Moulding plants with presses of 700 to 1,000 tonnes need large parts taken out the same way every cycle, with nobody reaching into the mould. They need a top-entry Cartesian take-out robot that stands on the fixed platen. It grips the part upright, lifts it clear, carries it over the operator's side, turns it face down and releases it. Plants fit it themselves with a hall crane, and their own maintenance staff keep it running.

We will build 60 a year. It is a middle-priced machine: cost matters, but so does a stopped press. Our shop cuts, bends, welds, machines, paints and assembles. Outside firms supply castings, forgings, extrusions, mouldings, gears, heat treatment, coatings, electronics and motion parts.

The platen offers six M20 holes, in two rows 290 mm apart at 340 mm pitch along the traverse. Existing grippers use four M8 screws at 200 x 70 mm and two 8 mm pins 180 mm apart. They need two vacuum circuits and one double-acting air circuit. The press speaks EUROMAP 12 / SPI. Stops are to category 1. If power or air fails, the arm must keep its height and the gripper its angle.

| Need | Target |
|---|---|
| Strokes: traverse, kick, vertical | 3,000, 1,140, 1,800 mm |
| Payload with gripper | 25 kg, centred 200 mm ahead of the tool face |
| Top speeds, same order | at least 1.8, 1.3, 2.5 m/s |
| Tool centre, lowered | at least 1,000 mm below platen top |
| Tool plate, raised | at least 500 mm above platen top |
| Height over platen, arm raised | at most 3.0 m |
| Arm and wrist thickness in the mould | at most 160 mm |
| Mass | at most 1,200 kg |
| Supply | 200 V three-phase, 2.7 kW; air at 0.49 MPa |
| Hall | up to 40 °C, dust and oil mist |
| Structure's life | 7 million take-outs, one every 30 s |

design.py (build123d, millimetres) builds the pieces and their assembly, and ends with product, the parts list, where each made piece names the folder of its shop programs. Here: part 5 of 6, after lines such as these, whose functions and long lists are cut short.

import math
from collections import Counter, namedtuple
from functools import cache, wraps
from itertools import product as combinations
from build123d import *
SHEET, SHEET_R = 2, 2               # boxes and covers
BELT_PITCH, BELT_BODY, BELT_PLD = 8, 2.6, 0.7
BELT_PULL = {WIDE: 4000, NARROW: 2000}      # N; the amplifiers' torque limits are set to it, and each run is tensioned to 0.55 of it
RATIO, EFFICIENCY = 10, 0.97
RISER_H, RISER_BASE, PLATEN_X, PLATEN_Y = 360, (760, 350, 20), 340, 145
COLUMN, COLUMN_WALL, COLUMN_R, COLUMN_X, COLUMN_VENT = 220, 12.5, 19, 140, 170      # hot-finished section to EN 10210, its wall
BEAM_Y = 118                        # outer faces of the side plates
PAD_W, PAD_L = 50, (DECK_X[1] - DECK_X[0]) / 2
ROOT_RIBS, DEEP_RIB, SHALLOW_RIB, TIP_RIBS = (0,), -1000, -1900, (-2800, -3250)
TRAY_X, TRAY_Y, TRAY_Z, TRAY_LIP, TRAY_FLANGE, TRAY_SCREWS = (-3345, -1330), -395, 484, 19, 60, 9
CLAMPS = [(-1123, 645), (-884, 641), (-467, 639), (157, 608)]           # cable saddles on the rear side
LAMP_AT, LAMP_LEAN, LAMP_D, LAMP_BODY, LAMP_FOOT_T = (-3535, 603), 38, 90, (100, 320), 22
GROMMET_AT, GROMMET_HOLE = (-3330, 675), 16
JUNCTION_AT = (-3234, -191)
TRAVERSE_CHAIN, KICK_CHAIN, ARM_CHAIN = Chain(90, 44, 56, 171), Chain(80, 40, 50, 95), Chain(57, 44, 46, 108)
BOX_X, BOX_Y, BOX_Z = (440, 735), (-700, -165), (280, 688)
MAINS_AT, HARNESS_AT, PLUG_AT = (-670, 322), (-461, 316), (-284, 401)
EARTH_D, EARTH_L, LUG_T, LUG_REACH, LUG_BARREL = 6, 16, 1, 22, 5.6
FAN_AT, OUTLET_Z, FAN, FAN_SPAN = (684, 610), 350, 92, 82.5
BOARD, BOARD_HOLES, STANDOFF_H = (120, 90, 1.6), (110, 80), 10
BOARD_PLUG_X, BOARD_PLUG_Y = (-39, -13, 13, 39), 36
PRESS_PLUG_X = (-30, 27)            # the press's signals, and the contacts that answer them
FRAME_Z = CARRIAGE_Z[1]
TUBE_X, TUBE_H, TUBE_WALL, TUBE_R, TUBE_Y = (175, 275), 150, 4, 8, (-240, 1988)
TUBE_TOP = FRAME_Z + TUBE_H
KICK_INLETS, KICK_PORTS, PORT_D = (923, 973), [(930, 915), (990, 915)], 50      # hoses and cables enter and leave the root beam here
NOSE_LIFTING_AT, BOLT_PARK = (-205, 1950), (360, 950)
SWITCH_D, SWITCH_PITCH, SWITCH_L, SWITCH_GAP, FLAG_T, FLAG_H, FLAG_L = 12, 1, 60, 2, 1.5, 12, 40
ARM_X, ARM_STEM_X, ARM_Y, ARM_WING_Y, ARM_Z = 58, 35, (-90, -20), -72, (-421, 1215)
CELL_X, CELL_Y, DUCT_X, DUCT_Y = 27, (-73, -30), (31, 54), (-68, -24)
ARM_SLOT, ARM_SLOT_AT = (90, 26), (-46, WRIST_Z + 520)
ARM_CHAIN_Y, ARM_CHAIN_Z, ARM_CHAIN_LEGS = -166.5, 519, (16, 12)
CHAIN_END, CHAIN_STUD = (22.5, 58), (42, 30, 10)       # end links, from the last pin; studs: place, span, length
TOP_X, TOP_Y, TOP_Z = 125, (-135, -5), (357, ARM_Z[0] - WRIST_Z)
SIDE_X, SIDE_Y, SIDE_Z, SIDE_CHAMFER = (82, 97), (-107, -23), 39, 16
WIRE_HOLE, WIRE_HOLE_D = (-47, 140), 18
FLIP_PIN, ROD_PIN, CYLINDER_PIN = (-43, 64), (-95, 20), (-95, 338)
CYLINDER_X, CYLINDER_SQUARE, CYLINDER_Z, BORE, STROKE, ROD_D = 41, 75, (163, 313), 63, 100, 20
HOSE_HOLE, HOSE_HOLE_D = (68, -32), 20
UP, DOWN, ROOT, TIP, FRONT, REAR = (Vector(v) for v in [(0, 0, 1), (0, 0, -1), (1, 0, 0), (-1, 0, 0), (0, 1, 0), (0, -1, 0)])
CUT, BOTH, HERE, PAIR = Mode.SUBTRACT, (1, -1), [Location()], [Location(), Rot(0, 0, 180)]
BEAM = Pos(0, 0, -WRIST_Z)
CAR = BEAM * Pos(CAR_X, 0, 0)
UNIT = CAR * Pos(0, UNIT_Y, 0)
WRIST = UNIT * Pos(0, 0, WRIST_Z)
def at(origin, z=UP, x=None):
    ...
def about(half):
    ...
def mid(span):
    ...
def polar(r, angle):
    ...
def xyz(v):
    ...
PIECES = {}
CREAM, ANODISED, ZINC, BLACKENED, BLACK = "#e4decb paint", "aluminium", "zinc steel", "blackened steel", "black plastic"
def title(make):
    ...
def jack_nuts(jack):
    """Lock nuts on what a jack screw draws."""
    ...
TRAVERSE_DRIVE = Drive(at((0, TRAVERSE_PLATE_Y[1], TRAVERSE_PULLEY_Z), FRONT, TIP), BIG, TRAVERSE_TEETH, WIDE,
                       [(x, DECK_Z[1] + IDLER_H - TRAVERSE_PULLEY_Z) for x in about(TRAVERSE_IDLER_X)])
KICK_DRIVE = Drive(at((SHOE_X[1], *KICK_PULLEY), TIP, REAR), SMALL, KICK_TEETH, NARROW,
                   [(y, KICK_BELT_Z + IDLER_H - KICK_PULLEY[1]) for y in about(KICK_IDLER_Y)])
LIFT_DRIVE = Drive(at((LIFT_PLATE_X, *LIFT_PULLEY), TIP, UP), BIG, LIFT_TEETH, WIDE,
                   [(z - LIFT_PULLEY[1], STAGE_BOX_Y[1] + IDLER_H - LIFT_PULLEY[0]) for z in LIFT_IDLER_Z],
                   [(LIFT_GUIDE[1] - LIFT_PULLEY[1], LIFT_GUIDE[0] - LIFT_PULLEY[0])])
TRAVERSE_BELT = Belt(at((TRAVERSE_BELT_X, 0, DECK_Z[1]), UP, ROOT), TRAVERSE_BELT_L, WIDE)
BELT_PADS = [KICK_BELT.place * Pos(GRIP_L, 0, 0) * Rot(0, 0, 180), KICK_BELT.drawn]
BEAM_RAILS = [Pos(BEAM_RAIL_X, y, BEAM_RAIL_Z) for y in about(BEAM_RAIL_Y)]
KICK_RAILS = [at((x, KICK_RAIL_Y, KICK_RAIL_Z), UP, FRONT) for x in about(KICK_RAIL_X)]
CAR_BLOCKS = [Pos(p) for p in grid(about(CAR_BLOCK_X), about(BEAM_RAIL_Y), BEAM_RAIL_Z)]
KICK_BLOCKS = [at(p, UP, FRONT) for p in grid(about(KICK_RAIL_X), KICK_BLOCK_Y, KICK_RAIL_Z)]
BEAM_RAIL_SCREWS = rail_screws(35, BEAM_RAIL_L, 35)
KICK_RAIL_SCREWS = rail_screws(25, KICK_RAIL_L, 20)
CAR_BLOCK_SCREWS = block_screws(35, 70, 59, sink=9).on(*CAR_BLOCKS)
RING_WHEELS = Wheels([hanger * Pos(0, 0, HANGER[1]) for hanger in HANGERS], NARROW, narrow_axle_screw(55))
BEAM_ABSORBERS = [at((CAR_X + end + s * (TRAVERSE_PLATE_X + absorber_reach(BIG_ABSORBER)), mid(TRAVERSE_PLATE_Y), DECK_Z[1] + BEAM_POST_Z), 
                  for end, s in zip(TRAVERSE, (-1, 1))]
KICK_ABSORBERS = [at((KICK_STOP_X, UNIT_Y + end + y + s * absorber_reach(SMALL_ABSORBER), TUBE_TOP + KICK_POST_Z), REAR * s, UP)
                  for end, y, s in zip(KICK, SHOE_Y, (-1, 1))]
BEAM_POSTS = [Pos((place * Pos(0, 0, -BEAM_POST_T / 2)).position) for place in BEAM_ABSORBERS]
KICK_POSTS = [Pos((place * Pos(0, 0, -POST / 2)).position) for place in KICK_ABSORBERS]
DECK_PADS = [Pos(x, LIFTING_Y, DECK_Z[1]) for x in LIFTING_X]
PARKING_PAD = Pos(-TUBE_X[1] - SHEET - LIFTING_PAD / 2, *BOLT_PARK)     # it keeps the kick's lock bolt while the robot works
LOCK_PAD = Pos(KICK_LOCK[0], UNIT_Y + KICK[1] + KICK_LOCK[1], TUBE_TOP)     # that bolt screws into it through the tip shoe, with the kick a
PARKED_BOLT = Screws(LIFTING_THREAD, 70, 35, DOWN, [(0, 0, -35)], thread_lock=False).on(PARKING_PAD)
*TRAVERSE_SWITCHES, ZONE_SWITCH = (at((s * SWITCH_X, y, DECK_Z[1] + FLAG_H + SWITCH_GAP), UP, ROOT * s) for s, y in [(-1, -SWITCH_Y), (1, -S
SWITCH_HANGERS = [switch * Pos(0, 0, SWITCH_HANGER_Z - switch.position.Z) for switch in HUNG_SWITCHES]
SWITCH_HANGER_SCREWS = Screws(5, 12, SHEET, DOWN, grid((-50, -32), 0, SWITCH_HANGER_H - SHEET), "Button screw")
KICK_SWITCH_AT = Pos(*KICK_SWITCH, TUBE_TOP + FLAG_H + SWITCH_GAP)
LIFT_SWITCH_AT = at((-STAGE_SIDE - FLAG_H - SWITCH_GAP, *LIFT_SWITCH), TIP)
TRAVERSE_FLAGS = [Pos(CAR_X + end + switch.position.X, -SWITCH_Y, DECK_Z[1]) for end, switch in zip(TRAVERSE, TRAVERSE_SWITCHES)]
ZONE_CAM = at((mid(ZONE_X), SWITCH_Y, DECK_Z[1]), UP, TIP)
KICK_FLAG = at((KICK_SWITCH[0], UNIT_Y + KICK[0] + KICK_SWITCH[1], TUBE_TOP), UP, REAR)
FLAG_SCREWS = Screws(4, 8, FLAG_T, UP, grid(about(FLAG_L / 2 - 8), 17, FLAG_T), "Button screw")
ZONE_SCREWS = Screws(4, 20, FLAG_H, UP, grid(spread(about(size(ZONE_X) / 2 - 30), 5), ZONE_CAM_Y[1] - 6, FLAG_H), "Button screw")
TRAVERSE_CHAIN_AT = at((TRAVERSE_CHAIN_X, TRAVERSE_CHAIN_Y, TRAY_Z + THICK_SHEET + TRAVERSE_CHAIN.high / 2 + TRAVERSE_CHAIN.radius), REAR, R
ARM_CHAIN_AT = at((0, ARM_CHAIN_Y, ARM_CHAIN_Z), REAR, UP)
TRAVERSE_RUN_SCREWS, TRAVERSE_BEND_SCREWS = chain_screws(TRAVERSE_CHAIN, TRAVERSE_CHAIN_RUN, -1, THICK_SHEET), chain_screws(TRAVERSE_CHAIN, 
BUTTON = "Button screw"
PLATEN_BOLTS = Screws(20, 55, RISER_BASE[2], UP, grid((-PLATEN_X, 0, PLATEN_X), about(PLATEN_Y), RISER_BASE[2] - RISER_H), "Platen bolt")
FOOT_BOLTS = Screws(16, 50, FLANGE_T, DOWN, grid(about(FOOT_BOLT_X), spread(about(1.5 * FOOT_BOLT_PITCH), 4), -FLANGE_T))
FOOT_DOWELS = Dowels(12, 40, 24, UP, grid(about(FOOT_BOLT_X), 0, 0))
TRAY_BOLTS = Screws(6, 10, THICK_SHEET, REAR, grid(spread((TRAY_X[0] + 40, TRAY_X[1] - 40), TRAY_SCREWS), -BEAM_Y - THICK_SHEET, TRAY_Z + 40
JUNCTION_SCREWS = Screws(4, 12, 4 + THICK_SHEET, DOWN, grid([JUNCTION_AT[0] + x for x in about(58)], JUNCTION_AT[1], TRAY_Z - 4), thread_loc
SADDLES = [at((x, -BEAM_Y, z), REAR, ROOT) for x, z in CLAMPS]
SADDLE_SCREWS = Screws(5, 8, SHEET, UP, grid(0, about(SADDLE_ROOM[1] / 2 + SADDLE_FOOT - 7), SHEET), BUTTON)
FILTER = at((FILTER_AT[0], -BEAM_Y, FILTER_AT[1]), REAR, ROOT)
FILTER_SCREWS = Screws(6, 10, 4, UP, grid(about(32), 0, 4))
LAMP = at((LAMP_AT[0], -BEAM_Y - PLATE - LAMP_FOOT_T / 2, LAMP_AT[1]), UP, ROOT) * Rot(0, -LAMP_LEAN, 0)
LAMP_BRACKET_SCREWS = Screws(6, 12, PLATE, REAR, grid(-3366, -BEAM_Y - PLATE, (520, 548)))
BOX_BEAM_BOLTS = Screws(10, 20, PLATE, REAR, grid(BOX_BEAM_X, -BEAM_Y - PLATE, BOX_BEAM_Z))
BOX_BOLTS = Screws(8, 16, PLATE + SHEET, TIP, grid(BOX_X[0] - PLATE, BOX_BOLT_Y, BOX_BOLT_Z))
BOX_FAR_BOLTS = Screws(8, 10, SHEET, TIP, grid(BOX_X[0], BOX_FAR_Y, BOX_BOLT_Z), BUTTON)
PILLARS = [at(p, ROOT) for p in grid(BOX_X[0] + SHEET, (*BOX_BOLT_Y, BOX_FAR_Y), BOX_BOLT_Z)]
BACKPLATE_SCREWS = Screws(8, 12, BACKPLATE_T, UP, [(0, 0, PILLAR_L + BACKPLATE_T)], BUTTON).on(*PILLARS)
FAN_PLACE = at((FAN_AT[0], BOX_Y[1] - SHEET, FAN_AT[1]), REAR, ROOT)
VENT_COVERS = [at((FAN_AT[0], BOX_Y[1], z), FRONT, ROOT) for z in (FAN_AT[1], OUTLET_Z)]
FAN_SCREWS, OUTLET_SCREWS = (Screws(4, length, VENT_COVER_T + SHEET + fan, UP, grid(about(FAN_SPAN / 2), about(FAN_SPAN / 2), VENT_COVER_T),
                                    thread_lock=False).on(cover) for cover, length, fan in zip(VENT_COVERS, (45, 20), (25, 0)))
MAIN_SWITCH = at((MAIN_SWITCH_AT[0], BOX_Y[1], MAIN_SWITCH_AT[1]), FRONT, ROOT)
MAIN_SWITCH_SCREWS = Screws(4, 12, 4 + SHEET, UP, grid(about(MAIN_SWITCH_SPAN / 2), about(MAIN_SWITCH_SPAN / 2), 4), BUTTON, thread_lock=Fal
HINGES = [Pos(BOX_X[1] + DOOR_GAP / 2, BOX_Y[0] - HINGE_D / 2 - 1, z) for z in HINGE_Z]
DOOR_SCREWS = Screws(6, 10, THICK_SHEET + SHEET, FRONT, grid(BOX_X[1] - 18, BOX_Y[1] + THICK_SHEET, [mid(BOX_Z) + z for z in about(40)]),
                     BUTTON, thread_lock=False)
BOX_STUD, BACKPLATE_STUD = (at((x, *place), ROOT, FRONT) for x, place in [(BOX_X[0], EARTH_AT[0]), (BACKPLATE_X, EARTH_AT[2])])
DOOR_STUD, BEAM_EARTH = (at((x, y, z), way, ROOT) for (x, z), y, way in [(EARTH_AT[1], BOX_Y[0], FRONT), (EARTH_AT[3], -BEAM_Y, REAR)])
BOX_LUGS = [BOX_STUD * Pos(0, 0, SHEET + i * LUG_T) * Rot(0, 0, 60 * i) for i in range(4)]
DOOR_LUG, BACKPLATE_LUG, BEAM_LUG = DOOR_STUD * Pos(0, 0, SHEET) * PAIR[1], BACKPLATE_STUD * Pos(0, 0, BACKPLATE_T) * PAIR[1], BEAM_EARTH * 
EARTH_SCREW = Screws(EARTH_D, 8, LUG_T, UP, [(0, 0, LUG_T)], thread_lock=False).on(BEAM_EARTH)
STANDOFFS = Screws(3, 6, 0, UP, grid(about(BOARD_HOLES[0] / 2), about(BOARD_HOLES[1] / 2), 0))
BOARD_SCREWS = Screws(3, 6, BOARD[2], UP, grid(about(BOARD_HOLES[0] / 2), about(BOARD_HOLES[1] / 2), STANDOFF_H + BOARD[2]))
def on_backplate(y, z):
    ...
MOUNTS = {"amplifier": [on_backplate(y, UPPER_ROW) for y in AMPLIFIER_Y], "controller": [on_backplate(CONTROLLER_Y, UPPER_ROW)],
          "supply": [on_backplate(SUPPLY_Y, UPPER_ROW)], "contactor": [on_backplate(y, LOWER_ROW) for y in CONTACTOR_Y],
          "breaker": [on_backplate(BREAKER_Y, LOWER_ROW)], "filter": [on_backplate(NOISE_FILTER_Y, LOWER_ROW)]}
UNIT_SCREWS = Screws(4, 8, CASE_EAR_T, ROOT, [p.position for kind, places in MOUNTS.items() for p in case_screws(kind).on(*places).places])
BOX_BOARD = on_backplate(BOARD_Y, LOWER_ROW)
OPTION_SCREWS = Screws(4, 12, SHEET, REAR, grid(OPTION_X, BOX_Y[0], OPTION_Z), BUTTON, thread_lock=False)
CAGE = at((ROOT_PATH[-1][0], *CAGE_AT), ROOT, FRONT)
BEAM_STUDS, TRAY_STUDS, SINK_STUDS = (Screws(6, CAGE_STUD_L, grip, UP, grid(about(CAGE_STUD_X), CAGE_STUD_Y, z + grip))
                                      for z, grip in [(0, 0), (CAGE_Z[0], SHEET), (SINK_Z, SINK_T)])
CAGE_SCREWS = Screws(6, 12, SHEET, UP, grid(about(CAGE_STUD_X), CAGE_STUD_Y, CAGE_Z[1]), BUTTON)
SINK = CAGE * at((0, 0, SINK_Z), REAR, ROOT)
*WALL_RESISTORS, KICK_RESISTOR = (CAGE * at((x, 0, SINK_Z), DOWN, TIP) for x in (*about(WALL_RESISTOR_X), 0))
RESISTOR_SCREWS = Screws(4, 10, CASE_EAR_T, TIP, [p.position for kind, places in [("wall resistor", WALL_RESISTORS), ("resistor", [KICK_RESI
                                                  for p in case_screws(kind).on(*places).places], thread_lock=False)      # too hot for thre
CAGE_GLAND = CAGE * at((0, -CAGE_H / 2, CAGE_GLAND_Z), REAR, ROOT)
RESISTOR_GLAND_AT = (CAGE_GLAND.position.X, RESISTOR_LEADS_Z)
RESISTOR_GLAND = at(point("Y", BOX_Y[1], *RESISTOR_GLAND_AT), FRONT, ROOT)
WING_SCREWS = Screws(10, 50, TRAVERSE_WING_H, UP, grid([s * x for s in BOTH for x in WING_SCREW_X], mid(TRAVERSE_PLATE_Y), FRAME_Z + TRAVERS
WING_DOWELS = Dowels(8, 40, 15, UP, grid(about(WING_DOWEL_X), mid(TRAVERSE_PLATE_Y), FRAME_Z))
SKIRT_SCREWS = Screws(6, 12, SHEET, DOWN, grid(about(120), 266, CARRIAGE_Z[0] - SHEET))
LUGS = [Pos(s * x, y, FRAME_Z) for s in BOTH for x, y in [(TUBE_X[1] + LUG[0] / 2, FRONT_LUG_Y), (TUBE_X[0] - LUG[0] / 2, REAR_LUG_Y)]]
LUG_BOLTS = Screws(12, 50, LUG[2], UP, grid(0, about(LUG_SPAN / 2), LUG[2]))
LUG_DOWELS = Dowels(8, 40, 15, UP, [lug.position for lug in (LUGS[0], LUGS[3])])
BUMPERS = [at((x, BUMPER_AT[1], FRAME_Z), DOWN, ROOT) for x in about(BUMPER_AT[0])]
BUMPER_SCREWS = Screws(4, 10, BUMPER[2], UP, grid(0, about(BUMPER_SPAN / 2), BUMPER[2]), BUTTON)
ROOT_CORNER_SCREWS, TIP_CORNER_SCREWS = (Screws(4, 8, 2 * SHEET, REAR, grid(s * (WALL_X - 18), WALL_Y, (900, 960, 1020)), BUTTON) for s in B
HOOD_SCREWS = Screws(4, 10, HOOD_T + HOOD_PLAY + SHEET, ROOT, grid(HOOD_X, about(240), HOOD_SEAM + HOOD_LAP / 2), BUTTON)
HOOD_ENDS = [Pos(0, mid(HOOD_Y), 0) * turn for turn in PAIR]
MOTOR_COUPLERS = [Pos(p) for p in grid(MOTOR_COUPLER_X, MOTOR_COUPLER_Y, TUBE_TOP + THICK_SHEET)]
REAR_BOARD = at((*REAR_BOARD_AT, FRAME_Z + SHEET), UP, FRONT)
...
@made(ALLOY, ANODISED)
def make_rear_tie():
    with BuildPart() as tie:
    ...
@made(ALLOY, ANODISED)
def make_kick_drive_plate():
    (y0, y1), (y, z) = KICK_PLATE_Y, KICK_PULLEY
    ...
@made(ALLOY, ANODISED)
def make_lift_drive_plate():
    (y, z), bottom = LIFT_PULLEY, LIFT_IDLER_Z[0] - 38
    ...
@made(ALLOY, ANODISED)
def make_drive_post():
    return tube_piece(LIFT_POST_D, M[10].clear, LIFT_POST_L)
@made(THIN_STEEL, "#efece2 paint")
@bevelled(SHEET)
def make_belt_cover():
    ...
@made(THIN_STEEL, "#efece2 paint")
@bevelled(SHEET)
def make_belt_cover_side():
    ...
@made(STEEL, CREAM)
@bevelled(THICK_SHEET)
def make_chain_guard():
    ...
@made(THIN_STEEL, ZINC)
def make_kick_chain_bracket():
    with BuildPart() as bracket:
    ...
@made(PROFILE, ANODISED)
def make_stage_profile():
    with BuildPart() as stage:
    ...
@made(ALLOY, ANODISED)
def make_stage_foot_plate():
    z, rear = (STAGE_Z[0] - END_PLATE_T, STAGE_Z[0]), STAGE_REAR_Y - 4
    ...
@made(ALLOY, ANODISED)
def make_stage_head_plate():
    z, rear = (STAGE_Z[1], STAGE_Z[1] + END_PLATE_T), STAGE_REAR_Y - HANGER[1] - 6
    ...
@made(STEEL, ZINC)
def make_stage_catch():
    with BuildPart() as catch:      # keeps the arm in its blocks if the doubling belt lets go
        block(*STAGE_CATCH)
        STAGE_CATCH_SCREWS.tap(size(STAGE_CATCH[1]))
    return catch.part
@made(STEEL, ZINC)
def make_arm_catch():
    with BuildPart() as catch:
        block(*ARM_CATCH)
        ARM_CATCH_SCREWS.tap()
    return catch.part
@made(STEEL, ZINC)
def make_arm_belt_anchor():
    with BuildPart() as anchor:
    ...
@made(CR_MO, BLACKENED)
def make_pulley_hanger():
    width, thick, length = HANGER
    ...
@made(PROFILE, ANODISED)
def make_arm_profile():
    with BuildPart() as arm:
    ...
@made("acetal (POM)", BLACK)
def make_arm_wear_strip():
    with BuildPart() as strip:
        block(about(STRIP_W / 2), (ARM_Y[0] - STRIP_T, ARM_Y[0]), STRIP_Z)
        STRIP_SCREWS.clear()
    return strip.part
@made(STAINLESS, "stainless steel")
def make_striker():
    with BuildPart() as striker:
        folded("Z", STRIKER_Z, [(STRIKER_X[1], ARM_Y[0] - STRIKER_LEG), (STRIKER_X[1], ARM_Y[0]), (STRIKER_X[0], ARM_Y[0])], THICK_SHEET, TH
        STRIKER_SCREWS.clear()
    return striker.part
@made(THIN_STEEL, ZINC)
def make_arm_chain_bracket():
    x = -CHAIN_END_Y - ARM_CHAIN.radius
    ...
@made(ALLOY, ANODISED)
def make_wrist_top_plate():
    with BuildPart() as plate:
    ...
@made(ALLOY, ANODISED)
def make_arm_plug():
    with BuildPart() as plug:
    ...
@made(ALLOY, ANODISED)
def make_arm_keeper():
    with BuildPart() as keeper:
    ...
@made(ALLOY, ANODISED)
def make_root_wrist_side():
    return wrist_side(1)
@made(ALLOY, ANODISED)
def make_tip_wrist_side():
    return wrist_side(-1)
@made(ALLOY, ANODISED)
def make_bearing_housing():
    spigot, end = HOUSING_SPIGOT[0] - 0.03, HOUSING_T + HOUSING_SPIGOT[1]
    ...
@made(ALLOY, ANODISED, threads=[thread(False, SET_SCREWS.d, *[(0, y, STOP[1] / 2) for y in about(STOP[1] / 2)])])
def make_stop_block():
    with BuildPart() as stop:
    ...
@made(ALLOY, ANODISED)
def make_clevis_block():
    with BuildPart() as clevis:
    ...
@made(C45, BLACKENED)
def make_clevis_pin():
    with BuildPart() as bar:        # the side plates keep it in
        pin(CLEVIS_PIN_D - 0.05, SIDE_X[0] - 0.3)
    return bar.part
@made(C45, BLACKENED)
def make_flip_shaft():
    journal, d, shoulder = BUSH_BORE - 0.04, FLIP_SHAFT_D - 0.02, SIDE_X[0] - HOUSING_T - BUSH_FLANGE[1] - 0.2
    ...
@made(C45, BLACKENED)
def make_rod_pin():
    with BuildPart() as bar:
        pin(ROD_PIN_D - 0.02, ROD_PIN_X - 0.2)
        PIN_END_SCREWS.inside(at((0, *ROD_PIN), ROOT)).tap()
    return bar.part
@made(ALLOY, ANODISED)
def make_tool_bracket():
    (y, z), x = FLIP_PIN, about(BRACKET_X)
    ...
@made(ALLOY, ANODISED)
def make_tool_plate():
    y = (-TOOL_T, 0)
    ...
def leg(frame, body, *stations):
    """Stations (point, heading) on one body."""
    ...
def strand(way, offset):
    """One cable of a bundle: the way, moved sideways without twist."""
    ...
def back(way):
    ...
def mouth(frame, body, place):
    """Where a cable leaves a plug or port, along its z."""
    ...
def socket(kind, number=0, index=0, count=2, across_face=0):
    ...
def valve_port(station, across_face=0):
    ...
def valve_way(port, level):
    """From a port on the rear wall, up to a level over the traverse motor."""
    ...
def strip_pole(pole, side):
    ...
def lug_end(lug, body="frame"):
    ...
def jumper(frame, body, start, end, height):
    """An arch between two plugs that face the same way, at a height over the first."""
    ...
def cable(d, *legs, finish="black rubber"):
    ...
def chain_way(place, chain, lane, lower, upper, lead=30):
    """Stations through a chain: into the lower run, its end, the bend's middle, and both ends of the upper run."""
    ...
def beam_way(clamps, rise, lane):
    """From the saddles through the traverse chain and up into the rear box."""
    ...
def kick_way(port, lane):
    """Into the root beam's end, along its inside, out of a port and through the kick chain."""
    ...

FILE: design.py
def harness():
    core = [Vector(0, 0)] + [polar(10.5, 60 * i) for i in range(6)]
    hoses = [Vector(0, 0)] + [polar(6.3, 60 * i) for i in range(6)] + [polar(10.9, 30 + 60 * i) for i in range(5)]
    entry = leg(BEAM, "frame", ((BOX_X[0] + 130, *HARNESS_AT), TIP), ((BOX_X[0] - 38, *HARNESS_AT), TIP), ((340, -395, 325), (0, 1, 0.25)),
                ((325, -215, 440), (-0.25, 0.8, 1)), ((262, -142, 570), (-1, 0.15, 0.9)))
    main, power = entry + beam_way(CLAMPS, 8, -14), kick_way(1, 16)
    gather = leg(CAR, "carriage", ((50, -290, 1140), ROOT), ((140, -268, 1030), DOWN), ((188, -292, 932), (1, 0, -0.2)))
    air = gather + kick_way(0, -16)
    arm_chain = chain_way(ARM_CHAIN_AT, ARM_CHAIN, 0, *ARM_CHAIN_LEGS, CHAIN_END[1] + 18)
    air += (leg(UNIT, "kick carriage", ((361, -150, 1085), REAR), ((345, -240, 1180), UP), ((280, -215, 1400), (-0.5, 0.2, 1)), ((180, -175, 1470), TIP), arm_chain[0])
            + leg(UNIT, "stage", *arm_chain[1:4]) + leg(UNIT, "arm", arm_chain[4]))
    cables = []

    def from_box(start):
        p = start.position
        return mouth(BEAM, "frame", start) + leg(BEAM, "frame", ((p.X + 55, p.Y, p.Z - 55), DOWN), ((690, HARNESS_AT[0] + 20, 400), (-0.2, -0.3, -1)))

    # servo motors: power and encoder
    motors = [(TRAVERSE_MOTOR, TRAVERSE_DRIVE, CAR, "carriage"), (KICK_MOTOR, KICK_DRIVE, UNIT, "kick carriage"), (LIFT_MOTOR, LIFT_DRIVE, UNIT, "kick carriage")]
    for axis, (motor, drive, frame, body) in enumerate(motors):
        for plug, d in enumerate((10, 6)):
            slot, end = 2 * axis + plug, drive.motor * motor_plugs(motor)[plug]
            way = from_box(socket("amplifier", axis, 1 + plug, 4)) + strand(main, core[(slot + 1) % 7])
            if axis:
                coupler = MOTOR_COUPLERS[slot - 2]
                x, y, z = coupler.position
                cables.append(cable(d, way, leg(CAR, "carriage", ((150, -328 + 4 * slot, z + 60), UP), (((150 + x) / 2, y - 5, z + 110 + 4 * slot), ROOT)),
                                    back(mouth(CAR, "carriage", coupler * Pos(0, 0, 45)))))
                way = mouth(CAR, "carriage", coupler * at((0, 0, -5), DOWN)) + strand(power, core[slot - 1])
            if axis == 1:
                way += leg(UNIT, body, ((end.position.X - 30, 40, 1140), (0.6, 0, 1)), ((end.position.X, 40, 1225), UP))
            if axis == 2:
                way += leg(UNIT, body, ((end.position.X, 30, 1150), UP), ((end.position.X, 70, 1280), (0, 0.6, 1)))
            cables.append(cable(d, way, back(mouth(frame, body, end))))

    # bus, switches and valves
    rear_plugs, box_plugs = ([board * Pos(x, y, STANDOFF_H + 12) for y in about(BOARD_PLUG_Y) for x in BOARD_PLUG_X] for board in (REAR_BOARD, BOX_BOARD))
    cables.append(cable(8, from_box(socket("controller", 0, 0, 4)), strand(main, core[0]),
                        leg(CAR, "carriage", ((182, -362, 975), (0.7, -1, 0))), back(mouth(CAR, "carriage", rear_plugs[4]))))
    for i, end in enumerate([valve_port(0), socket("ejector", 0), socket("ejector", 1)]):
        level = 1115 + 6 * i
        cables.append(cable(4, mouth(CAR, "carriage", rear_plugs[5 + i]), leg(CAR, "carriage", ((180, -385 + 5 * i, 1000), (-0.4, -0.2, 1)), ((90, -375, level), TIP)),
                            back(valve_way(end, level)), finish="grey rubber"))
    along_root = leg(CAR, "carriage", ((135, -200, 945), REAR), ((185, -268, 900), ROOT), ((255, -275, 925), (1, -0.5, 0.6)))
    for switch, route in zip(TRAVERSE_SWITCHES, [[((0, -110, 1030), ROOT)], []]):
        x, y, _ = switch.position
        cables.append(cable(4, mouth(CAR, "carriage", switch * Pos(0, 0, SWITCH_L)), leg(CAR, "carriage", ((x, y, FRAME_Z + 15), UP), *route), along_root,
                            back(mouth(CAR, "carriage", rear_plugs[3])), finish="grey rubber"))

    def from_strip(pole, side):
        return mouth(CAR, "carriage", strip_pole(pole, side)) + leg(CAR, "carriage", ((130 - 8 * side, 20, 950 + 6 * pole), REAR), ((130 - 8 * side, -190, 950 + 6 * pole), REAR))

    kick_plug = rear_plugs[1].position
    for i, (start, switch, route) in enumerate([
            (mouth(CAR, "carriage", rear_plugs[1]) + leg(CAR, "carriage", (kick_plug + (-15, 35, 50), (-0.5, 1, 0.3))), KICK_SWITCH_AT,
             [((322, 40, 1130), UP), ((300, 60, 1240), (-1, -0.3, 0.6)), ((180, -180, 1230), REAR), ((100, -228, 1180), TIP), ((-180, -228, 1180), TIP), ((-245, -60, 1150), FRONT)]),
            (from_strip(3, -1) + leg(CAR, "carriage", ((180, -280, 968), ROOT)), LIFT_SWITCH_AT,
             [((328, 40, 1130), UP), ((300, 60, 1246), (-1, -0.3, 0.6)), ((180, -180, 1236), REAR), ((100, -228, 1186), TIP), ((-200, -228, 1150), (-1, 0, -0.6)),
              ((-290, -205, 1110), (-0.2, 0.3, -1)), ((-255, -110, 1064), (0.3, 1, 0)), ((-205, -58, 1064), ROOT), ((-180, -58, 1056), (1, 0, -0.7))])]):
        cables.append(cable(4, start, strand(power, core[5 + i]), leg(UNIT, "kick carriage", *route),
                            back(mouth(UNIT, "kick carriage", switch * Pos(0, 0, SWITCH_L))), finish="grey rubber"))

    # the interlock: both safety switches and the flip valves' supply meet on the terminal strip under the hood
    cables.append(cable(6, from_box(box_plugs[5]), strand(main, polar(15, 90)), leg(CAR, "carriage", ((135, -275, 970), FRONT)), back(from_strip(1, 1)), finish="yellow rubber"))
    cables.append(cable(4, jumper(CAR, "carriage", ZONE_SWITCH * Pos(0, 0, SWITCH_L), strip_pole(5, 1), 120), finish="yellow rubber"))
    cables.append(cable(4, from_strip(0, -1), along_root[1:], back(mouth(CAR, "carriage", rear_plugs[2])), finish="grey rubber"))
    cables.append(cable(4, from_strip(7, -1), leg(CAR, "carriage", ((60, -270, 1105), TIP)), back(valve_way(valve_port(0, -7), 1105)), finish="yellow rubber"))

    # hoses and the tool's signal cable, down the ducts of the arm and out of its slots
    def down_arm(side, i):
        x, y = side * mid(DUCT_X) + (i % 2 - 0.5) * 6.6, ARM_SLOT_AT[0] + (i // 2 - 1.5) * 6.3
        lift = 6.5 * (i % 2)
        return leg(UNIT, "arm", (((x - 78) / 2, y - 72, ARM_Z[1] + 52 + lift), (x + 98, 120, 0)), ((x, y, ARM_Z[1] - 5), DOWN),
                   ((x, y, ARM_SLOT_AT[1] + 60), DOWN), ((side * ARM_X, y, ARM_SLOT_AT[1] - 8 + side * (i % 2 - 0.5) * 18), (side * 0.45, 0, -1)))

    def from_valve(start, i):
        return valve_way(start, 1135 + 3 * i)

    flip_ports, chuck_ports = ([valve_port(station, x) for station in stations for x in about(10)] for stations in [(1, 2), (3, 4)])
    outlets = [*flip_ports, valve_port(0, 7), *chuck_ports, *[socket("ejector", i, 1) for i in range(2)]]
    for i, inlet in enumerate(INLETS):
        cables.append(cable(TUBE_D, from_valve(outlets[4 + i], 4 + i), strand(air, hoses[i]), down_arm(-1, 7 - i),
                            leg(WRIST, "arm", (inlet.position + UP * 22, DOWN), (inlet.position + UP * 10, DOWN))))
    for i, (x, z) in enumerate(combinations(reversed(about(CYLINDER_X)), reversed(PORT_Z))):
        lane, port = polar(4.3, 45 + 90 * i), (x, CYLINDER_PIN[0] + PORT_REACH - 8, CYLINDER_PIN[1] + z)
        cables.append(cable(TUBE_D, from_valve(outlets[i], i), strand(air, hoses[7 + i]), down_arm(1, 2 + i),
                            leg(WRIST, "arm", ((84, -40 + lane.Y, 450), DOWN), ((HOSE_HOLE[0] + lane.X, HOSE_HOLE[1] + lane.Y, mid(TOP_Z)), DOWN),
                                ((x + 8, -8 + 6 * (i % 2), port[2] + 28), (-0.5 * (x < 0), 0, -1))), leg(WRIST, f"cylinder {2 - i // 2}", (port, REAR))))
    top, bottom = (TERMINALS * Pos(x, -10, 15) for x in (32, -32))
    cables.append(cable(TUBE_D, mouth(CAR, "carriage", rear_plugs[0]), leg(CAR, "carriage", ((255, -345, 945), (-0.4, 1, 0))), strand(air, hoses[11])[len(gather):], down_arm(-1, 0),
                        leg(WRIST, "arm", ((-128, -58, 405), (-0.5, 0, -1)), ((-136, -58, 335), DOWN)), back(mouth(WRIST, "arm", top))))
    for number, x in enumerate(about(CYLINDER_X), 1):
        cables.append(cable(3, mouth(WRIST, "arm", bottom), leg(WRIST, "arm", ((-122, -55, 205), DOWN), ((-114, -53, 165), DOWN), ((-mid(SIDE_X), WIRE_HOLE[0], WIRE_HOLE[1] + 4 * number - 6), ROOT)),
                            leg(WRIST, f"cylinder {number}", ((x - 15, CYLINDER_PIN[0] + CYLINDER_SQUARE / 2 + 2, 185), UP), ((x - 15, CYLINDER_PIN[0] + CYLINDER_SQUARE / 2 - 1, 280), UP))))

    # air supply
    ports = [FILTER * at((s * 40, FILTER_PORT_Y, FILTER_OFF), ROOT * s) for s in BOTH]
    y = -BEAM_Y - FILTER_OFF
    cables.append(cable(12, mouth(BEAM, "frame", ports[0]), leg(BEAM, "frame", ((-660, y, 340), DOWN) , ((-620, y - 10, 290), ROOT), ((-573, y - 14, 450), UP), ((-720, y, 618), TIP)),
                        beam_way(CLAMPS[:2], -18, 22), leg(CAR, "carriage", ((80, -385, 1090), TIP)), back(valve_way(valve_port(0, -14), 1090))))
    cables.append(cable(12, mouth(BEAM, "frame", ports[1]), leg(BEAM, "frame", ((-845, y, 360), DOWN), ((-845, y, -RISER_H), DOWN)), finish="grey rubber"))
    for i in range(2):
        cables.append(cable(8, jumper(CAR, "carriage", valve_port(0, 16), socket("ejector", i, 0, 2, 5), 70 + 10 * i)))

    # lamp
    junction = [at((JUNCTION_AT[0] - 50, JUNCTION_AT[1] + y, TRAY_Z - 14), TIP) for y in about(8)]
    cables.append(cable(4, from_box(box_plugs[6]), strand(main[:len(entry) + len(CLAMPS)], polar(15, 30)),
                        leg(BEAM, "frame", ((TRAY_X[1] - 60, -140, TRAY_Z + 6), TIP), ((TRAY_X[0], -160, TRAY_Z + 6), TIP), ((TRAY_X[0] - 25, -185, TRAY_Z - 6), (0, -1, -1))),
                        back(mouth(BEAM, "frame", junction[0]))))
    cables.append(cable(5, mouth(BEAM, "frame", junction[1]), leg(BEAM, "frame", ((-3440, -150, 474), TIP), ((-3565, -140, 590), (-0.7, 0, 1))),
                        back(mouth(BEAM, "frame", LAMP * at((-32, 0, LAMP_BODY[0]), DOWN)))))

    # mains, press interface and the wiring of the control box
    switch_poles = [mouth(BEAM, "frame", MAIN_SWITCH * at((x, 0, -45), DOWN)) for x in (9, -9)]
    cables.append(cable(13, leg(BEAM, "frame", ((375, MAINS_AT[0], -RISER_H), UP), ((365, MAINS_AT[0], MAINS_AT[1] - 50), UP), ((BOX_X[0] - 30, *MAINS_AT), ROOT),
                                ((BOX_X[0] + 110, *MAINS_AT), ROOT), ((610, -540, 365), FRONT)), back(switch_poles[0]), finish="white rubber"))
    cables.append(cable(8, switch_poles[1], leg(BEAM, "frame", ((585, -365, 385), REAR)), back(mouth(BEAM, "frame", socket("breaker"))), finish="grey rubber"))
    cables.append(cable(12, leg(BEAM, "frame", ((330, -400, -RISER_H), UP), ((325, -300, PLUG_AT[1] - 60), UP), *[((BOX_X[0] - x, *PLUG_AT), ROOT) for x in (60, 40)])))
    signals, contacts = (BOX_BOARD * Pos(x, -BOARD_PLUG_Y, STANDOFF_H + 12) for x in PRESS_PLUG_X)
    for i, (route, end) in enumerate([([((610, -360, 460), REAR), ((580, -580, 440), (-0.3, -1, -0.5))], signals),
                                      ([((600, -360, 453), REAR), ((575, -535, 430), (-0.3, -1, -0.5))], contacts),
                                      ([((650, -340, 440), (0.5, -1, 0.3)), ((680, -470, 520), (0, -1, 0.6))], socket("controller", 0, 1, 4, -12))]):
        lane = polar(3.4, 120 * i + 120)
        cables.append(cable(5.5, leg(BEAM, "frame", *[((BOX_X[0] + x, PLUG_AT[0] + lane.X, PLUG_AT[1] + lane.Y), ROOT) for x in (5, 90)], *route),
                            back(mouth(BEAM, "frame", end)), finish="grey rubber"))
    x, z = RESISTOR_GLAND_AT
    to_cage = leg(BEAM, "frame", ((712, -280, 400), DOWN), ((620, -275, 300), TIP), *[((x, BOX_Y[1] + y, z), FRONT) for y in (-25, 40)],
                  *[(CAGE_GLAND.position + UP * rise, UP) for rise in (-32, GLAND_THREAD + 2)])
    resistors = [socket("wall resistor", 0) * at((-15, 0, -4), TIP), socket("resistor") * at((0, -7, -4), REAR), socket("wall resistor", 1) * at((15, 0, -4), ROOT)]
    for i, end in enumerate(resistors):
        start = socket("amplifier", i, 3, 4)
        cables.append(cable(6, mouth(BEAM, "frame", start), leg(BEAM, "frame", ((712, start.position.Y - 12, 560), DOWN)), strand(to_cage, polar(3.6, 30 - 120 * i)),
                            back(mouth(BEAM, "frame", end)), finish="grey rubber"))
    earths = [leg(BEAM, "frame", ((495, -540, 305), ROOT), ((530, -500, 306), FRONT)) + strand(entry[:3], polar(15, 210))[1:]
              + leg(BEAM, "frame", ((295, -180, 390), (-0.2, 1, 0.5))) + back(lug_end(BEAM_LUG)),
              leg(BEAM, "frame", ((480, -580, 340), ROOT), ((512, -590, 400), UP), ((492, -598, 470), (-1, 0, 0.2))) + back(lug_end(BACKPLATE_LUG)),
              leg(BEAM, "frame", ((480, -622, 341), ROOT), ((640, -640, 310), ROOT), ((690, -668, 352), (1, -0.2, 0.4)), ((BOX_X[1], -674, 360), ROOT)) + back(lug_end(DOOR_LUG, "door")),
              leg(BEAM, "frame", ((478, -640, 305), ROOT), ((495, -652, 312), (0, -1, 0.5)), *[((BOX_X[0] + x, MAINS_AT[0] + 4, MAINS_AT[1]), TIP) for x in (30, 6)])]
    cables += [cable(3.6, lug_end(lug), way, finish="#9ab52a rubber") for lug, way in zip(BOX_LUGS, earths)]
    wires = [(8, socket("breaker", 0, 1), socket("filter", 0, 1), 36), (8, socket("filter"), socket("contactor", 1), 62), (8, socket("contactor", 1, 1), socket("contactor", 0, 1), 36),
             (6, socket("filter", 0, 0, 2, -12), socket("supply"), 110), (5, socket("supply", 0, 1), socket("controller", 0, 3, 4), 55),
             (5, socket("supply", 0, 1, 2, -8), box_plugs[4] * Pos(-3, 0), 35), (5, socket("controller", 0, 1, 4), box_plugs[4] * Pos(3, 0), 30),
             (3, socket("controller", 0, 1, 4, -6), box_plugs[5] * Pos(4, 0), 40)]
    wires += [(2, socket("supply", 0, 1, 2, 8 + 4 * i), at((FAN_AT[0] + FAN / 2, BOX_Y[1] - 25 + 3 * i, FAN_AT[1]), ROOT), 170) for i in range(2)]
    wires += [(8, socket("contactor", 0, 0, 2, 8 * i - 8), socket("amplifier", i, 0, 4), 125 + 9 * i) for i in range(3)]
    wires += [(5, socket("controller", 0, 2, 4, 8 * i - 8), socket("amplifier", i, 3, 4, 12), 95 + 6 * i) for i in range(3)]
    wires += [(3, socket("controller", 0, 1, 4, 12), socket("contactor", i, 1, 2, 10), 70 + 5 * i) for i in range(2)]
    return cables + [cable(d, jumper(BEAM, "frame", start, end, height), finish="grey rubber") for d, start, end, height in wires]


# ================================================================ assembly
COUNTS, BODIES, GROUPS = Counter(), {"frame": []}, []
STANDARD = {"Screw": "ISO4762", "Platen bolt": "ISO4762", BUTTON: "ISO7380", "Set screw": "ISO4026"}

class Group:
    """Pieces that are put together aside, in the order listed, and then go into a larger group."""

    def __init__(self, name, frame, body, into=None, way=UP, travel=400):
        self.name, self.frame, self.body, self.into, self.way, self.travel = name, frame, body, into, way, travel
        self.steps, self.last = [], []

    def step(self, names, **how):
        if not self.steps and self.into:
            self.into.step([f"@{self.name}"], **{"from": xyz(self.way), "travel": self.travel})
            GROUPS.append(self)
        self.steps.append({"put": names, **(how if self.steps else {})})
        return self.steps[-1]

    def copies(self, name, shape, places, body):
        bodies = body if isinstance(body, list) else [body or self.body] * len(places)
        names = [f"{name}-{COUNTS[name] + i + 1}" for i in range(len(places))]
        COUNTS[name] += len(places)
        for copy, owner in zip(names, bodies):
            BODIES.setdefault(owner, []).append(copy)
        return names, [self.frame * place * shape for place in places]

    def put(self, make, places=HERE, way=UP, travel=120, body=None):
        """One step for each copy. way: the side that it comes from, in the copy's own frame; a list of moves; or the word for how it is laid in."""
        names, shapes = self.copies(title(make), make(), places, body)
        given = {str: "in_place", list: "path"}.get(type(way))
        self.last = [self.step([name], **({given: way} if given else {"from": heading(place, way), "travel": travel})) for name, place in zip(names, places)]
        return shapes

    def also(self, make, places=HERE, body=None):
        """The other part of the units just put."""
        names, shapes = self.copies(title(make), make(), places, body)
        for step, name in zip(self.last, names):
            step["put"].append(name)
        return shapes

    def screw(self, screws, body=None):
        name = screws.name
        PIECES[name] = {"bought": f"{STANDARD[screws.kind]} M{screws.d}x{screws.length}", "finish": ZINC, **({"hosted": True} if screws is PLATEN_BOLTS else {})}
        names, shapes = self.copies(name, make_screw(screws.kind, screws.d, screws.length), screws.places, body)
        ways = [heading(place, UP) for place in screws.places]
        for way in [way for i, way in enumerate(ways) if way not in ways[:i]]:
            self.step([copy for copy, own in zip(names, ways) if own == way], **{"from": way, "travel": screws.length + screws.sink + 2})
        return shapes

    def dowel(self, dowels, body=None):
        PIECES[dowels.name] = {"bought": f"ISO2338 {dowels.d}x{dowels.length}", "finish": "steel"}
        names, shapes = self.copies(dowels.name, make_dowel(dowels.d, dowels.length), [p * Pos(0, 0, -dowels.deep) for p in dowels.places], body)
        self.step(names, **{"from": heading(dowels.places[0], UP), "travel": dowels.length + 10})
        return shapes


class BenchWheels:
    """Idler wheels get their bearings under the bench press, each as a group: the anvil backs the wheel's rim, and the ram bears on the
    outer ring only. The finished wheel then slides onto its axle by hand. bodies: the body that each wheel turns as."""

    def __init__(self, wheels, bodies, into):
        self.groups = [Group(body, into.frame, into.body, into, heading(place, UP), 120) for body, place in zip(bodies, wheels.wheels)]

    def wheel(self, make, places, first=0):
        return [shape for group, place in zip(self.groups[first:], places) for shape in group.put(make, [place], body=group.name)]

    def put(self, make, places, way=UP):
        return [shape for group, place in zip(self.groups, places) for shape in group.put(make, [place], way, 70)]

    def also(self, make, places):
        return [shape for group, place in zip(self.groups, places) for shape in group.also(make, [place], group.name)]


def heading(place, way):
    return xyz((place * Pos(way)).position - place.position)


def each(name):
    return [f"{name}-{i + 1}" for i in range(COUNTS[name])]


def two(name):
    return [f"{name} 1", f"{name} 2"]


def hinge(name, on, place, **more):
    return {"name": name, "type": "hinge", "on": on, "moves": name, "at": xyz(place.position), "axis": heading(place, UP), **more}


def slide(name, on, moves, place, axis, travel):
    return {"name": name, "type": "slide", "on": on, "moves": moves, "at": xyz(place.position), "axis": xyz(axis), "range": list(travel)}


def turns_per_mm(radius):
    return round(math.degrees(1 / radius), 5)


def thrust(drive, motor_torque):
    """Belt pull from a motor's torque, up to the amplifier's limit."""
    return round(min(motor_torque * RATIO * EFFICIENCY * math.tau / (drive.teeth * BELT_PITCH) * 1000, BELT_PULL[drive.width]))


if __name__ == "__main__":
    robot = Group("robot", BEAM, "frame")
    riser = Group("riser", BEAM, "frame", robot)
    beam = Group("beam", BEAM, "frame", robot)
    control_box = Group("control box", BEAM, "frame", robot, ROOT, 200)
    backplate = Group("backplate", BEAM, "frame", control_box, ROOT)
    door = Group("door", BEAM, "door", robot, UP, 25)
    cage_tray, heat_sink = (Group(name, BEAM, "frame", robot, ROOT, 150) for name in ("cage tray", "heat sink"))
    on_carriage = Group("robot", CAR, "carriage")
    on_unit = Group("robot", UNIT, "kick carriage")
    on_carriage.steps = on_unit.steps = robot.steps
    carriage = Group("carriage", CAR, "carriage", robot)
    traverse_drive = Group("traverse drive", CAR, "carriage", robot)
    kick_frame = Group("kick frame", CAR, "carriage", robot)
    rear_box = Group("rear box", CAR, "carriage", robot, REAR, 300)
    side_panels = [Group(f"{name} side panel", CAR, "carriage", robot, way, 120) for name, way in [("root", ROOT), ("tip", TIP)]]
    hood = Group("hood", CAR, "carriage", robot)
    unit = Group("vertical unit", UNIT, "kick carriage", robot, UP, 2200)
    stage = Group("middle stage", UNIT, "stage", unit)
    arm = Group("lower arm", UNIT, "arm", stage, DOWN, 900)
    wrist = Group("wrist", WRIST, "arm", unit, DOWN, 150)
    tool = Group("tool bracket", WRIST, "tool", wrist, DOWN, 60)
    wrist_sides = [Group(f"{name} wrist side", WRIST, "arm", wrist, way, 60) for name, way in [("root", ROOT), ("tip", TIP)]]
    tool_plate = Group("tool plate", WRIST, "tool", wrist, FRONT, 60)
    tip_side = Group("tip cheek", UNIT, "kick carriage", unit, TIP, 200)
    root_side = Group("root cheek", UNIT, "kick carriage", unit, ROOT, 300)
    root_bar, tip_bar = (Group(f"{name} stop bar", UNIT, "kick carriage", side, way, 60) for name, side, way in [("root", root_side, TIP), ("tip", tip_side, ROOT)])
    lift_plate = Group("lift drive plate", UNIT, "kick carriage", root_side, TIP, 120)
    guard = Group("chain guard", UNIT, "kick carriage", unit, REAR, 120)
    kick_drive = Group("kick drive", UNIT, "kick carriage", robot, ROOT, 200)
    cover = Group("belt cover", UNIT, "kick carriage", robot, FRONT, 200)
    T, K, L, R = TRAVERSE_DRIVE, KICK_DRIVE, LIFT_DRIVE, RING_WHEELS
    CYLINDERS, RODS = two("cylinder"), two("rod")
    ROD_PLACES = [Pos(x, *ROD_PIN) for x in about(CYLINDER_X)]
    FLIP_BUSHES = [housing * at((0, 0, 0), DOWN) for housing in HOUSINGS]
    traverse_wheels, kick_wheels = BenchWheels(T.idlers, two("traverse idler"), traverse_drive), BenchWheels(K.idlers, two("kick idler"), kick_drive)
    lift_wheels, ring_wheels = BenchWheels(L.idlers, [*two("lift idler"), "lift guide"], root_side), BenchWheels(R, two("doubling pulley"), stage)
    HUNG_NUTS = [[hanger * at((0, 0, z), way) for hanger in SWITCH_HANGERS] for z, way in [(SHEET, UP), (0, DOWN)]]
    BOX_WALL = [at((BOX_X[0], *p), TIP, FRONT) for p in (MAINS_AT, PLUG_AT, HARNESS_AT)]
    *GLAND_NUTS, RESISTOR_GLAND_NUT, CAGE_GLAND_NUT = (place * at((0, 0, -SHEET), DOWN, ROOT) for place in (*BOX_WALL, RESISTOR_GLAND, CAGE_GLAND))
    STANDOFF_PLACES = [STANDOFFS.on(board).places for board in (BOX_BOARD, REAR_BOARD)]
    PANEL_NUTS = [corner.nuts() + HOOD_SCREWS.on(end).nuts() for corner, end in zip((ROOT_CORNER_SCREWS, TIP_CORNER_SCREWS), HOOD_ENDS)]
    ON_LUG, PAST_FLANGE = Pos(0, 0, LUG_T), [[40, 0, 0], [0, 30, 30], [300, 0, 0]]

    assembly = Compound(children=[
        # riser and beam
        *riser.put(make_riser_base),  # Riser base
        *riser.put(make_riser_column, [Pos(x, 0, RISER_BASE[2] - RISER_H) for x in about(COLUMN_X)]),  # Riser column
        *riser.put(make_riser_top),  # Riser top
        *robot.screw(PLATEN_BOLTS),  # Platen bolt M20x55, thread lock
        *robot.dowel(FOOT_DOWELS),  # Dowel 12x40
        *beam.put(make_beam_foot),  # Beam foot
        *beam.put(make_beam_rear_side),  # Beam rear side
        *beam.put(make_box_pad, way=FRONT),  # Box pad
        *beam.put(make_beam_root_plate, way=FRONT),  # Beam root plate
        *beam.put(make_beam_belly, way=FRONT),  # Beam belly
        *beam.put(make_beam_tip_plate, way=FRONT),  # Beam tip plate
        *beam.put(make_root_diaphragm, [Pos(x, 0, 0) for x in ROOT_RIBS]),  # Root diaphragm
        *beam.put(make_deep_diaphragm, [Pos(DEEP_RIB, 0, 0)]),  # Deep diaphragm
        *beam.put(make_shallow_diaphragm, [Pos(SHALLOW_RIB, 0, 0)]),  # Shallow diaphragm
        *beam.put(make_tip_diaphragm, [Pos(x, 0, 0) for x in TIP_RIBS]),  # Tip diaphragm
        *beam.put(make_beam_front_side, way=FRONT),  # Beam front side
        *beam.put(make_beam_deck),  # Beam deck
        *beam.put(make_traverse_rail_pad, [rail * Pos(x, 0, 0) for rail in BEAM_RAILS for x in about(PAD_L / 2)]),  # Traverse rail pad
        *beam.put(make_traverse_stop_post, BEAM_POSTS),  # Traverse stop post
        *beam.put(make_lifting_pad, DECK_PADS),  # Lifting pad
        *robot.screw(FOOT_BOLTS),  # Screw M16x50, thread lock
        *robot.put(make_grommet, [at((GROMMET_AT[0], BEAM_Y, GROMMET_AT[1]), FRONT)], travel=30),  # Grommet
        *robot.put(make_traverse_rail, BEAM_RAILS),  # Traverse rail
        *robot.screw(BEAM_RAIL_SCREWS.on(*BEAM_RAILS)),  # Screw M8x35, thread lock
        *robot.put(make_wide_grip, [TRAVERSE_BELT.place]),  # Wide grip
        *robot.put(make_wide_drawn_grip, [TRAVERSE_BELT.drawn]),  # Wide drawn grip
        *robot.put(make_traverse_belt, [TRAVERSE_BELT.place], "threaded"),  # Traverse belt
        *robot.put(make_wide_grip_cap, TRAVERSE_BELT.caps),  # Wide grip cap
        *robot.screw(TRAVERSE_BELT.grip_screws),  # Screw M6x30, thread lock
        *robot.put(make_jack_nut, jack_nuts(TRAVERSE_BELT.tensioner), travel=20),  # Jack nut
        *robot.put(make_jack_block, [TRAVERSE_BELT.jack]),  # Jack block
        *robot.screw(TRAVERSE_BELT.jack_screws),  # Screw M6x30, thread lock
        *robot.screw(TRAVERSE_BELT.tensioner),  # Screw M6x45
        *robot.put(make_traverse_absorber, BEAM_ABSORBERS, travel=140),  # Traverse absorber
        *robot.put(make_traverse_absorber_nut, BEAM_ABSORBERS, travel=80),  # Traverse absorber nut
        *robot.put(make_switch_flag, TRAVERSE_FLAGS),  # Switch flag
        *robot.screw(FLAG_SCREWS.on(*TRAVERSE_FLAGS)),  # Button screw M4x8, thread lock
        *robot.put(make_zone_cam, [ZONE_CAM]),  # Zone cam
        *robot.screw(ZONE_SCREWS.on(ZONE_CAM)),  # Button screw M4x20, thread lock
        *robot.put(make_traverse_tray, way=REAR),  # Traverse tray
        *robot.screw(TRAY_BOLTS),  # Screw M6x10, thread lock
        *robot.put(make_junction_box, [Pos(*JUNCTION_AT, TRAY_Z)], DOWN),  # Junction box
        *robot.screw(JUNCTION_SCREWS),  # Screw M4x12
        *robot.put(make_case_nut, JUNCTION_SCREWS.nuts(), travel=15),  # Case nut
        *robot.put(make_traverse_chain_run, [TRAVERSE_CHAIN_AT], FRONT),  # Traverse chain run
        *robot.screw(TRAVERSE_RUN_SCREWS.on(TRAVERSE_CHAIN_AT)),  # Button screw M5x16
        *robot.put(make_cable_saddle, SADDLES),  # Cable saddle
        *robot.screw(SADDLE_SCREWS.on(*SADDLES)),  # Button screw M5x8, thread lock
        *robot.put(make_filter_regulator, [FILTER]),  # Filter regulator
        *robot.screw(FILTER_SCREWS.on(FILTER)),  # Screw M6x10, thread lock
        *robot.put(make_lamp_bracket, way=REAR),  # Lamp bracket
        *robot.screw(LAMP_BRACKET_SCREWS),  # Screw M6x12, thread lock
        *robot.put(make_earth_lug, [BEAM_LUG], travel=20),  # Earth lug
        *robot.screw(EARTH_SCREW),  # Screw M6x8
        # control box
        *robot.put(make_box_bracket, way=REAR),  # Box bracket
        *robot.screw(BOX_BEAM_BOLTS),  # Screw M10x20, thread lock
        *control_box.put(make_box_shell),  # Box shell
        *control_box.put(make_box_rear_wall, way=REAR),  # Box rear wall
        *control_box.put(make_box_front_wall, way=FRONT),  # Box front wall
        *control_box.put(make_sealing_flange, [Pos(BOX_X[1] - SHEET, 0, 0)], ROOT),  # Sealing flange
        *control_box.put(make_door_nut, DOOR_SCREWS.nuts(), travel=20),  # Door nut
        *control_box.put(make_earth_stud, [BOX_STUD], DOWN, 20),  # Earth stud
        *control_box.put(make_hinge_pin, HINGES, REAR),  # Hinge pin
        *control_box.put(make_mains_gland, BOX_WALL[:1], travel=30),  # Mains gland
        *control_box.put(make_press_connector, BOX_WALL[1:2], travel=30),  # Press connector
        *control_box.put(make_harness_gland, BOX_WALL[2:], travel=30),  # Harness gland
        *control_box.put(make_small_gland_nut, GLAND_NUTS[:2], PAST_FLANGE),  # Small gland nut
        *control_box.put(make_large_gland_nut, GLAND_NUTS[2:], PAST_FLANGE),  # Large gland nut
        *control_box.put(make_earth_lug, BOX_LUGS, travel=20),  # Earth lug
        *control_box.put(make_earth_nut, [BOX_LUGS[-1] * ON_LUG], travel=20),  # Earth nut
        *control_box.put(make_cage_gland, [RESISTOR_GLAND], travel=30),  # Cage gland
        *control_box.put(make_cage_gland_nut, [RESISTOR_GLAND_NUT], travel=30),  # Cage gland nut
        *control_box.screw(OPTION_SCREWS),  # Button screw M4x12
        *control_box.put(make_case_nut, OPTION_SCREWS.nuts(), travel=15),  # Case nut
        *backplate.put(make_backplate),  # Backplate
        *backplate.put(make_earth_stud, [BACKPLATE_STUD], DOWN, 20),  # Earth stud
        *backplate.put(make_earth_lug, [BACKPLATE_LUG], travel=20),  # Earth lug
        *backplate.put(make_earth_nut, [BACKPLATE_LUG * ON_LUG], travel=20),  # Earth nut
        *backplate.put(make_open_grommet, [on_backplate(*PLUG_AT)], travel=20),  # Open grommet
        *backplate.put(make_backplate_pillar, PILLARS, DOWN),  # Backplate pillar
        *backplate.screw(BACKPLATE_SCREWS),  # Button screw M8x12, thread lock
        *backplate.put(make_servo_amplifier, MOUNTS["amplifier"]),  # Servo amplifier
        *backplate.put(make_motion_controller, MOUNTS["controller"]),  # Motion controller
        *backplate.put(make_power_supply, MOUNTS["supply"]),  # Power supply
        *backplate.put(make_contactor, MOUNTS["contactor"]),  # Contactor
        *backplate.put(make_circuit_breaker, MOUNTS["breaker"]),  # Circuit breaker
        *backplate.put(make_noise_filter, MOUNTS["filter"]),  # Noise filter
        *backplate.screw(UNIT_SCREWS),  # Screw M4x8, thread lock
        *backplate.put(make_standoff, STANDOFF_PLACES[0], travel=20),  # Standoff
        *backplate.put(make_press_board, [BOX_BOARD * Pos(0, 0, STANDOFF_H)]),  # Press board
        *backplate.screw(BOARD_SCREWS.on(BOX_BOARD)),  # Screw M3x6, thread lock
        *control_box.screw(BOX_FAR_BOLTS),  # Button screw M8x10, thread lock
        *control_box.put(make_fan, [FAN_PLACE], travel=30),  # Fan
        *control_box.put(make_vent_cover, VENT_COVERS, travel=30),  # Vent cover
        *control_box.screw(FAN_SCREWS),  # Button screw M4x45
        *control_box.screw(OUTLET_SCREWS),  # Button screw M4x20
        *control_box.put(make_main_switch, [MAIN_SWITCH], travel=60),  # Main switch
        *control_box.screw(MAIN_SWITCH_SCREWS),  # Button screw M4x12
        *control_box.put(make_case_nut, FAN_SCREWS.nuts() + OUTLET_SCREWS.nuts() + MAIN_SWITCH_SCREWS.nuts(), travel=50),  # Case nut
        *control_box.put(make_door_gasket, [Pos(BOX_X[1], 0, 0)], ROOT, 30),  # Door gasket
        *robot.screw(BOX_BOLTS),  # Screw M8x16, thread lock
        *door.put(make_door_shell),  # Door shell
        *door.put(make_door_rear_wall, way=REAR),  # Door rear wall
        *door.put(make_door_front_wall, way=FRONT),  # Door front wall
        *door.put(make_sealing_flange, [Pos(DOOR_EDGE, 0, 0)], TIP),  # Sealing flange
        *door.put(make_door_strap, way=FRONT),  # Door strap
        *door.put(make_hinge_socket, HINGES, REAR),  # Hinge socket
        *door.put(make_earth_stud, [DOOR_STUD], DOWN, 20),  # Earth stud
        *door.put(make_earth_lug, [DOOR_LUG], travel=20),  # Earth lug
        *door.put(make_earth_nut, [DOOR_LUG * ON_LUG], travel=20),  # Earth nut
        *robot.screw(DOOR_SCREWS, two("door screw")),  # Button screw M6x10
        # resistor cage
        *robot.put(make_short_cage_standoff, BEAM_STUDS.on(CAGE).places, travel=30),  # Short cage standoff
        *cage_tray.put(make_cage_tray, [CAGE]),  # Cage tray
        *cage_tray.put(make_cage_gland, [CAGE_GLAND], travel=30),  # Cage gland
        *cage_tray.put(make_cage_gland_nut, [CAGE_GLAND_NUT], travel=30),  # Cage gland nut
        *robot.put(make_long_cage_standoff, TRAY_STUDS.on(CAGE).places),  # Long cage standoff
        *heat_sink.put(make_heat_sink, [SINK]),  # Heat sink
        *heat_sink.put(make_wall_resistor, WALL_RESISTORS, travel=30),  # Wall resistor
        *heat_sink.put(make_braking_resistor, [KICK_RESISTOR], travel=30),  # Braking resistor
        *heat_sink.screw(RESISTOR_SCREWS),  # Screw M4x10
        *robot.put(make_long_cage_standoff, SINK_STUDS.on(CAGE).places),  # Long cage standoff
        *robot.put(make_cage_guard, [CAGE]),  # Cage guard
        *robot.screw(CAGE_SCREWS.on(CAGE)),  # Button screw M6x12, thread lock
        # traverse carriage and its drive
        *on_carriage.put(make_guide_block_35, CAR_BLOCKS[::-1], TIP, 700),  # Guide block 35
        *on_carriage.put(make_block_spacer, CAR_BLOCKS),  # Block spacer
        *carriage.put(make_carriage_plate),  # Carriage plate
        *carriage.put(make_carriage_skirt, PAIR, DOWN),  # Carriage skirt
        *carriage.screw(SKIRT_SCREWS.on(*PAIR)),  # Screw M6x12, thread lock
        *carriage.put(make_switch_hanger, SWITCH_HANGERS, DOWN),  # Switch hanger
        *carriage.screw(SWITCH_HANGER_SCREWS.on(*SWITCH_HANGERS)),  # Button screw M5x12, thread lock
        *carriage.put(make_proximity_switch, TRAVERSE_SWITCHES, DOWN, 50),  # Proximity switch
        *carriage.put(make_safety_switch, [ZONE_SWITCH], DOWN, 50),  # Safety switch
        *carriage.put(make_switch_nut, HUNG_NUTS[0] + HUNG_NUTS[1], travel=35),  # Switch nut
        *on_carriage.screw(CAR_BLOCK_SCREWS),  # Screw M8x70, thread lock
        *traverse_drive.put(make_traverse_drive_plate),  # Traverse drive plate
        *traverse_drive.put(make_big_reducer, [T.reducer], DOWN),  # Big reducer
        *traverse_drive.also(make_big_reducer_output, [T.reducer], "traverse pulley"),  # Big reducer output
        *traverse_drive.also(make_big_reducer_input, [T.reducer], "traverse rotor"),  # Big reducer input
        *traverse_drive.screw(T.reducer_screws),  # Screw M8x30, thread lock
        *traverse_drive.put(make_traverse_motor, [T.motor], DOWN),  # Traverse motor
        *traverse_drive.also(make_traverse_rotor, [T.motor], "traverse rotor"),  # Traverse rotor
        *traverse_drive.screw(T.motor_screws),  # Screw M8x25, thread lock
        *traverse_drive.put(make_big_key, [T.key], ROOT, 20, "traverse pulley"),  # Big key
        *traverse_drive.put(make_traverse_pulley, [T.pulley], body="traverse pulley"),  # Traverse pulley
        *traverse_drive.put(make_big_pulley_washer, [T.washer], body="traverse pulley"),  # Big pulley washer
        *traverse_drive.screw(T.end_screw, "traverse pulley"),  # Screw M12x25, thread lock
        *traverse_drive.put(make_wide_axle, T.idlers.axles),  # Wide axle
        *traverse_drive.put(make_thick_washer, T.spigot_washers, travel=20),  # Thick washer
        *traverse_drive.screw(T.spigot_screws),  # Screw M12x25, thread lock
        *traverse_wheels.wheel(make_wide_idler, T.idlers.wheels),  # Wide idler
        *traverse_wheels.put(make_wide_bearing_inner, T.idlers.wheels, DOWN),  # Wide bearing inner
        *traverse_wheels.also(make_wide_bearing_outer, T.idlers.wheels),  # Wide bearing outer
        *traverse_wheels.put(make_wide_bearing_spacer, T.idlers.spacers),  # Wide bearing spacer
        *traverse_wheels.put(make_wide_bearing_inner, T.idlers.bearings),  # Wide bearing inner
        *traverse_wheels.also(make_wide_bearing_outer, T.idlers.bearings),  # Wide bearing outer
        *traverse_drive.put(make_thick_washer, T.idlers.washers),  # Thick washer
        *traverse_drive.screw(T.idlers.screws),  # Screw M12x25, thread lock
        *on_carriage.screw(WING_SCREWS),  # Screw M10x50, thread lock
        *on_carriage.dowel(WING_DOWELS),  # Dowel 8x40
        *on_carriage.put(make_traverse_belt_bight, [T.place], "threaded"),  # Traverse belt bight
        # kick frame
        *kick_frame.put(make_root_kick_beam),  # Root kick beam

        *kick_frame.put(make_cross_tube, way=TIP),  # Cross tube
        *kick_frame.put(make_tip_kick_beam, way=TIP),  # Tip kick beam
        *kick_frame.put(make_root_beam_cap, [Pos(mid(TUBE_X), 0, 0)], REAR),  # Root beam cap
        *kick_frame.put(make_tip_beam_cap, [Pos(-mid(TUBE_X), 0, 0)], REAR),  # Tip beam cap
        *kick_frame.put(make_frame_lug, LUGS),  # Frame lug
        *kick_frame.put(make_kick_belt_pad, BELT_PADS),  # Kick belt pad
        *kick_frame.put(make_kick_rail_pad, KICK_RAILS),  # Kick rail pad
        *kick_frame.put(make_kick_stop_post, KICK_POSTS),  # Kick stop post
        *kick_frame.put(make_lifting_pad, [Pos(*NOSE_LIFTING_AT, TUBE_TOP), LOCK_PAD]),  # Lifting pad
        *kick_frame.put(make_nose_plate, way=FRONT),  # Nose plate
        *kick_frame.put(make_nose_shell, way=FRONT),  # Nose shell
        *kick_frame.put(make_nose_cheek, way=ROOT),  # Nose cheek
        *kick_frame.put(make_kick_fairing, way=TIP),  # Kick fairing
        *kick_frame.put(make_lifting_pad, [PARKING_PAD], TIP),  # Lifting pad
        *on_carriage.screw(LUG_BOLTS.on(*LUGS)),  # Screw M12x50, thread lock
        *on_carriage.dowel(LUG_DOWELS),  # Dowel 8x40
        *on_carriage.put(make_parking_nut, [PARKING_PAD * at((0, 0, 0), DOWN)], travel=20),  # Parking nut
        *on_carriage.screw(PARKED_BOLT),  # Screw M16x70
        *on_carriage.put(make_open_grommet, [at((TUBE_X[1], *port), ROOT) for port in KICK_PORTS], travel=20),  # Open grommet
        *on_carriage.put(make_cap_grommet, [at((mid(TUBE_X), BEAM_CAP_Y[1], 0), REAR, ROOT)], travel=20),  # Cap grommet
        *on_carriage.put(make_nose_bumper, BUMPERS),  # Nose bumper
        *on_carriage.screw(BUMPER_SCREWS.on(*BUMPERS)),  # Button screw M4x10, thread lock
        *on_carriage.put(make_kick_rail, KICK_RAILS),  # Kick rail
        *on_carriage.screw(KICK_RAIL_SCREWS.on(*KICK_RAILS)),  # Screw M6x20, thread lock
        *on_unit.put(make_guide_block_25, KICK_BLOCKS[::-1], TIP, 860),  # Guide block 25
        *on_carriage.put(make_kick_absorber, KICK_ABSORBERS, travel=90),  # Kick absorber
        *on_carriage.put(make_kick_absorber_nut, KICK_ABSORBERS, travel=55),  # Kick absorber nut
        *on_carriage.put(make_switch_flag, [KICK_FLAG]),  # Switch flag
        *on_carriage.screw(FLAG_SCREWS.on(KICK_FLAG)),  # Button screw M4x8, thread lock
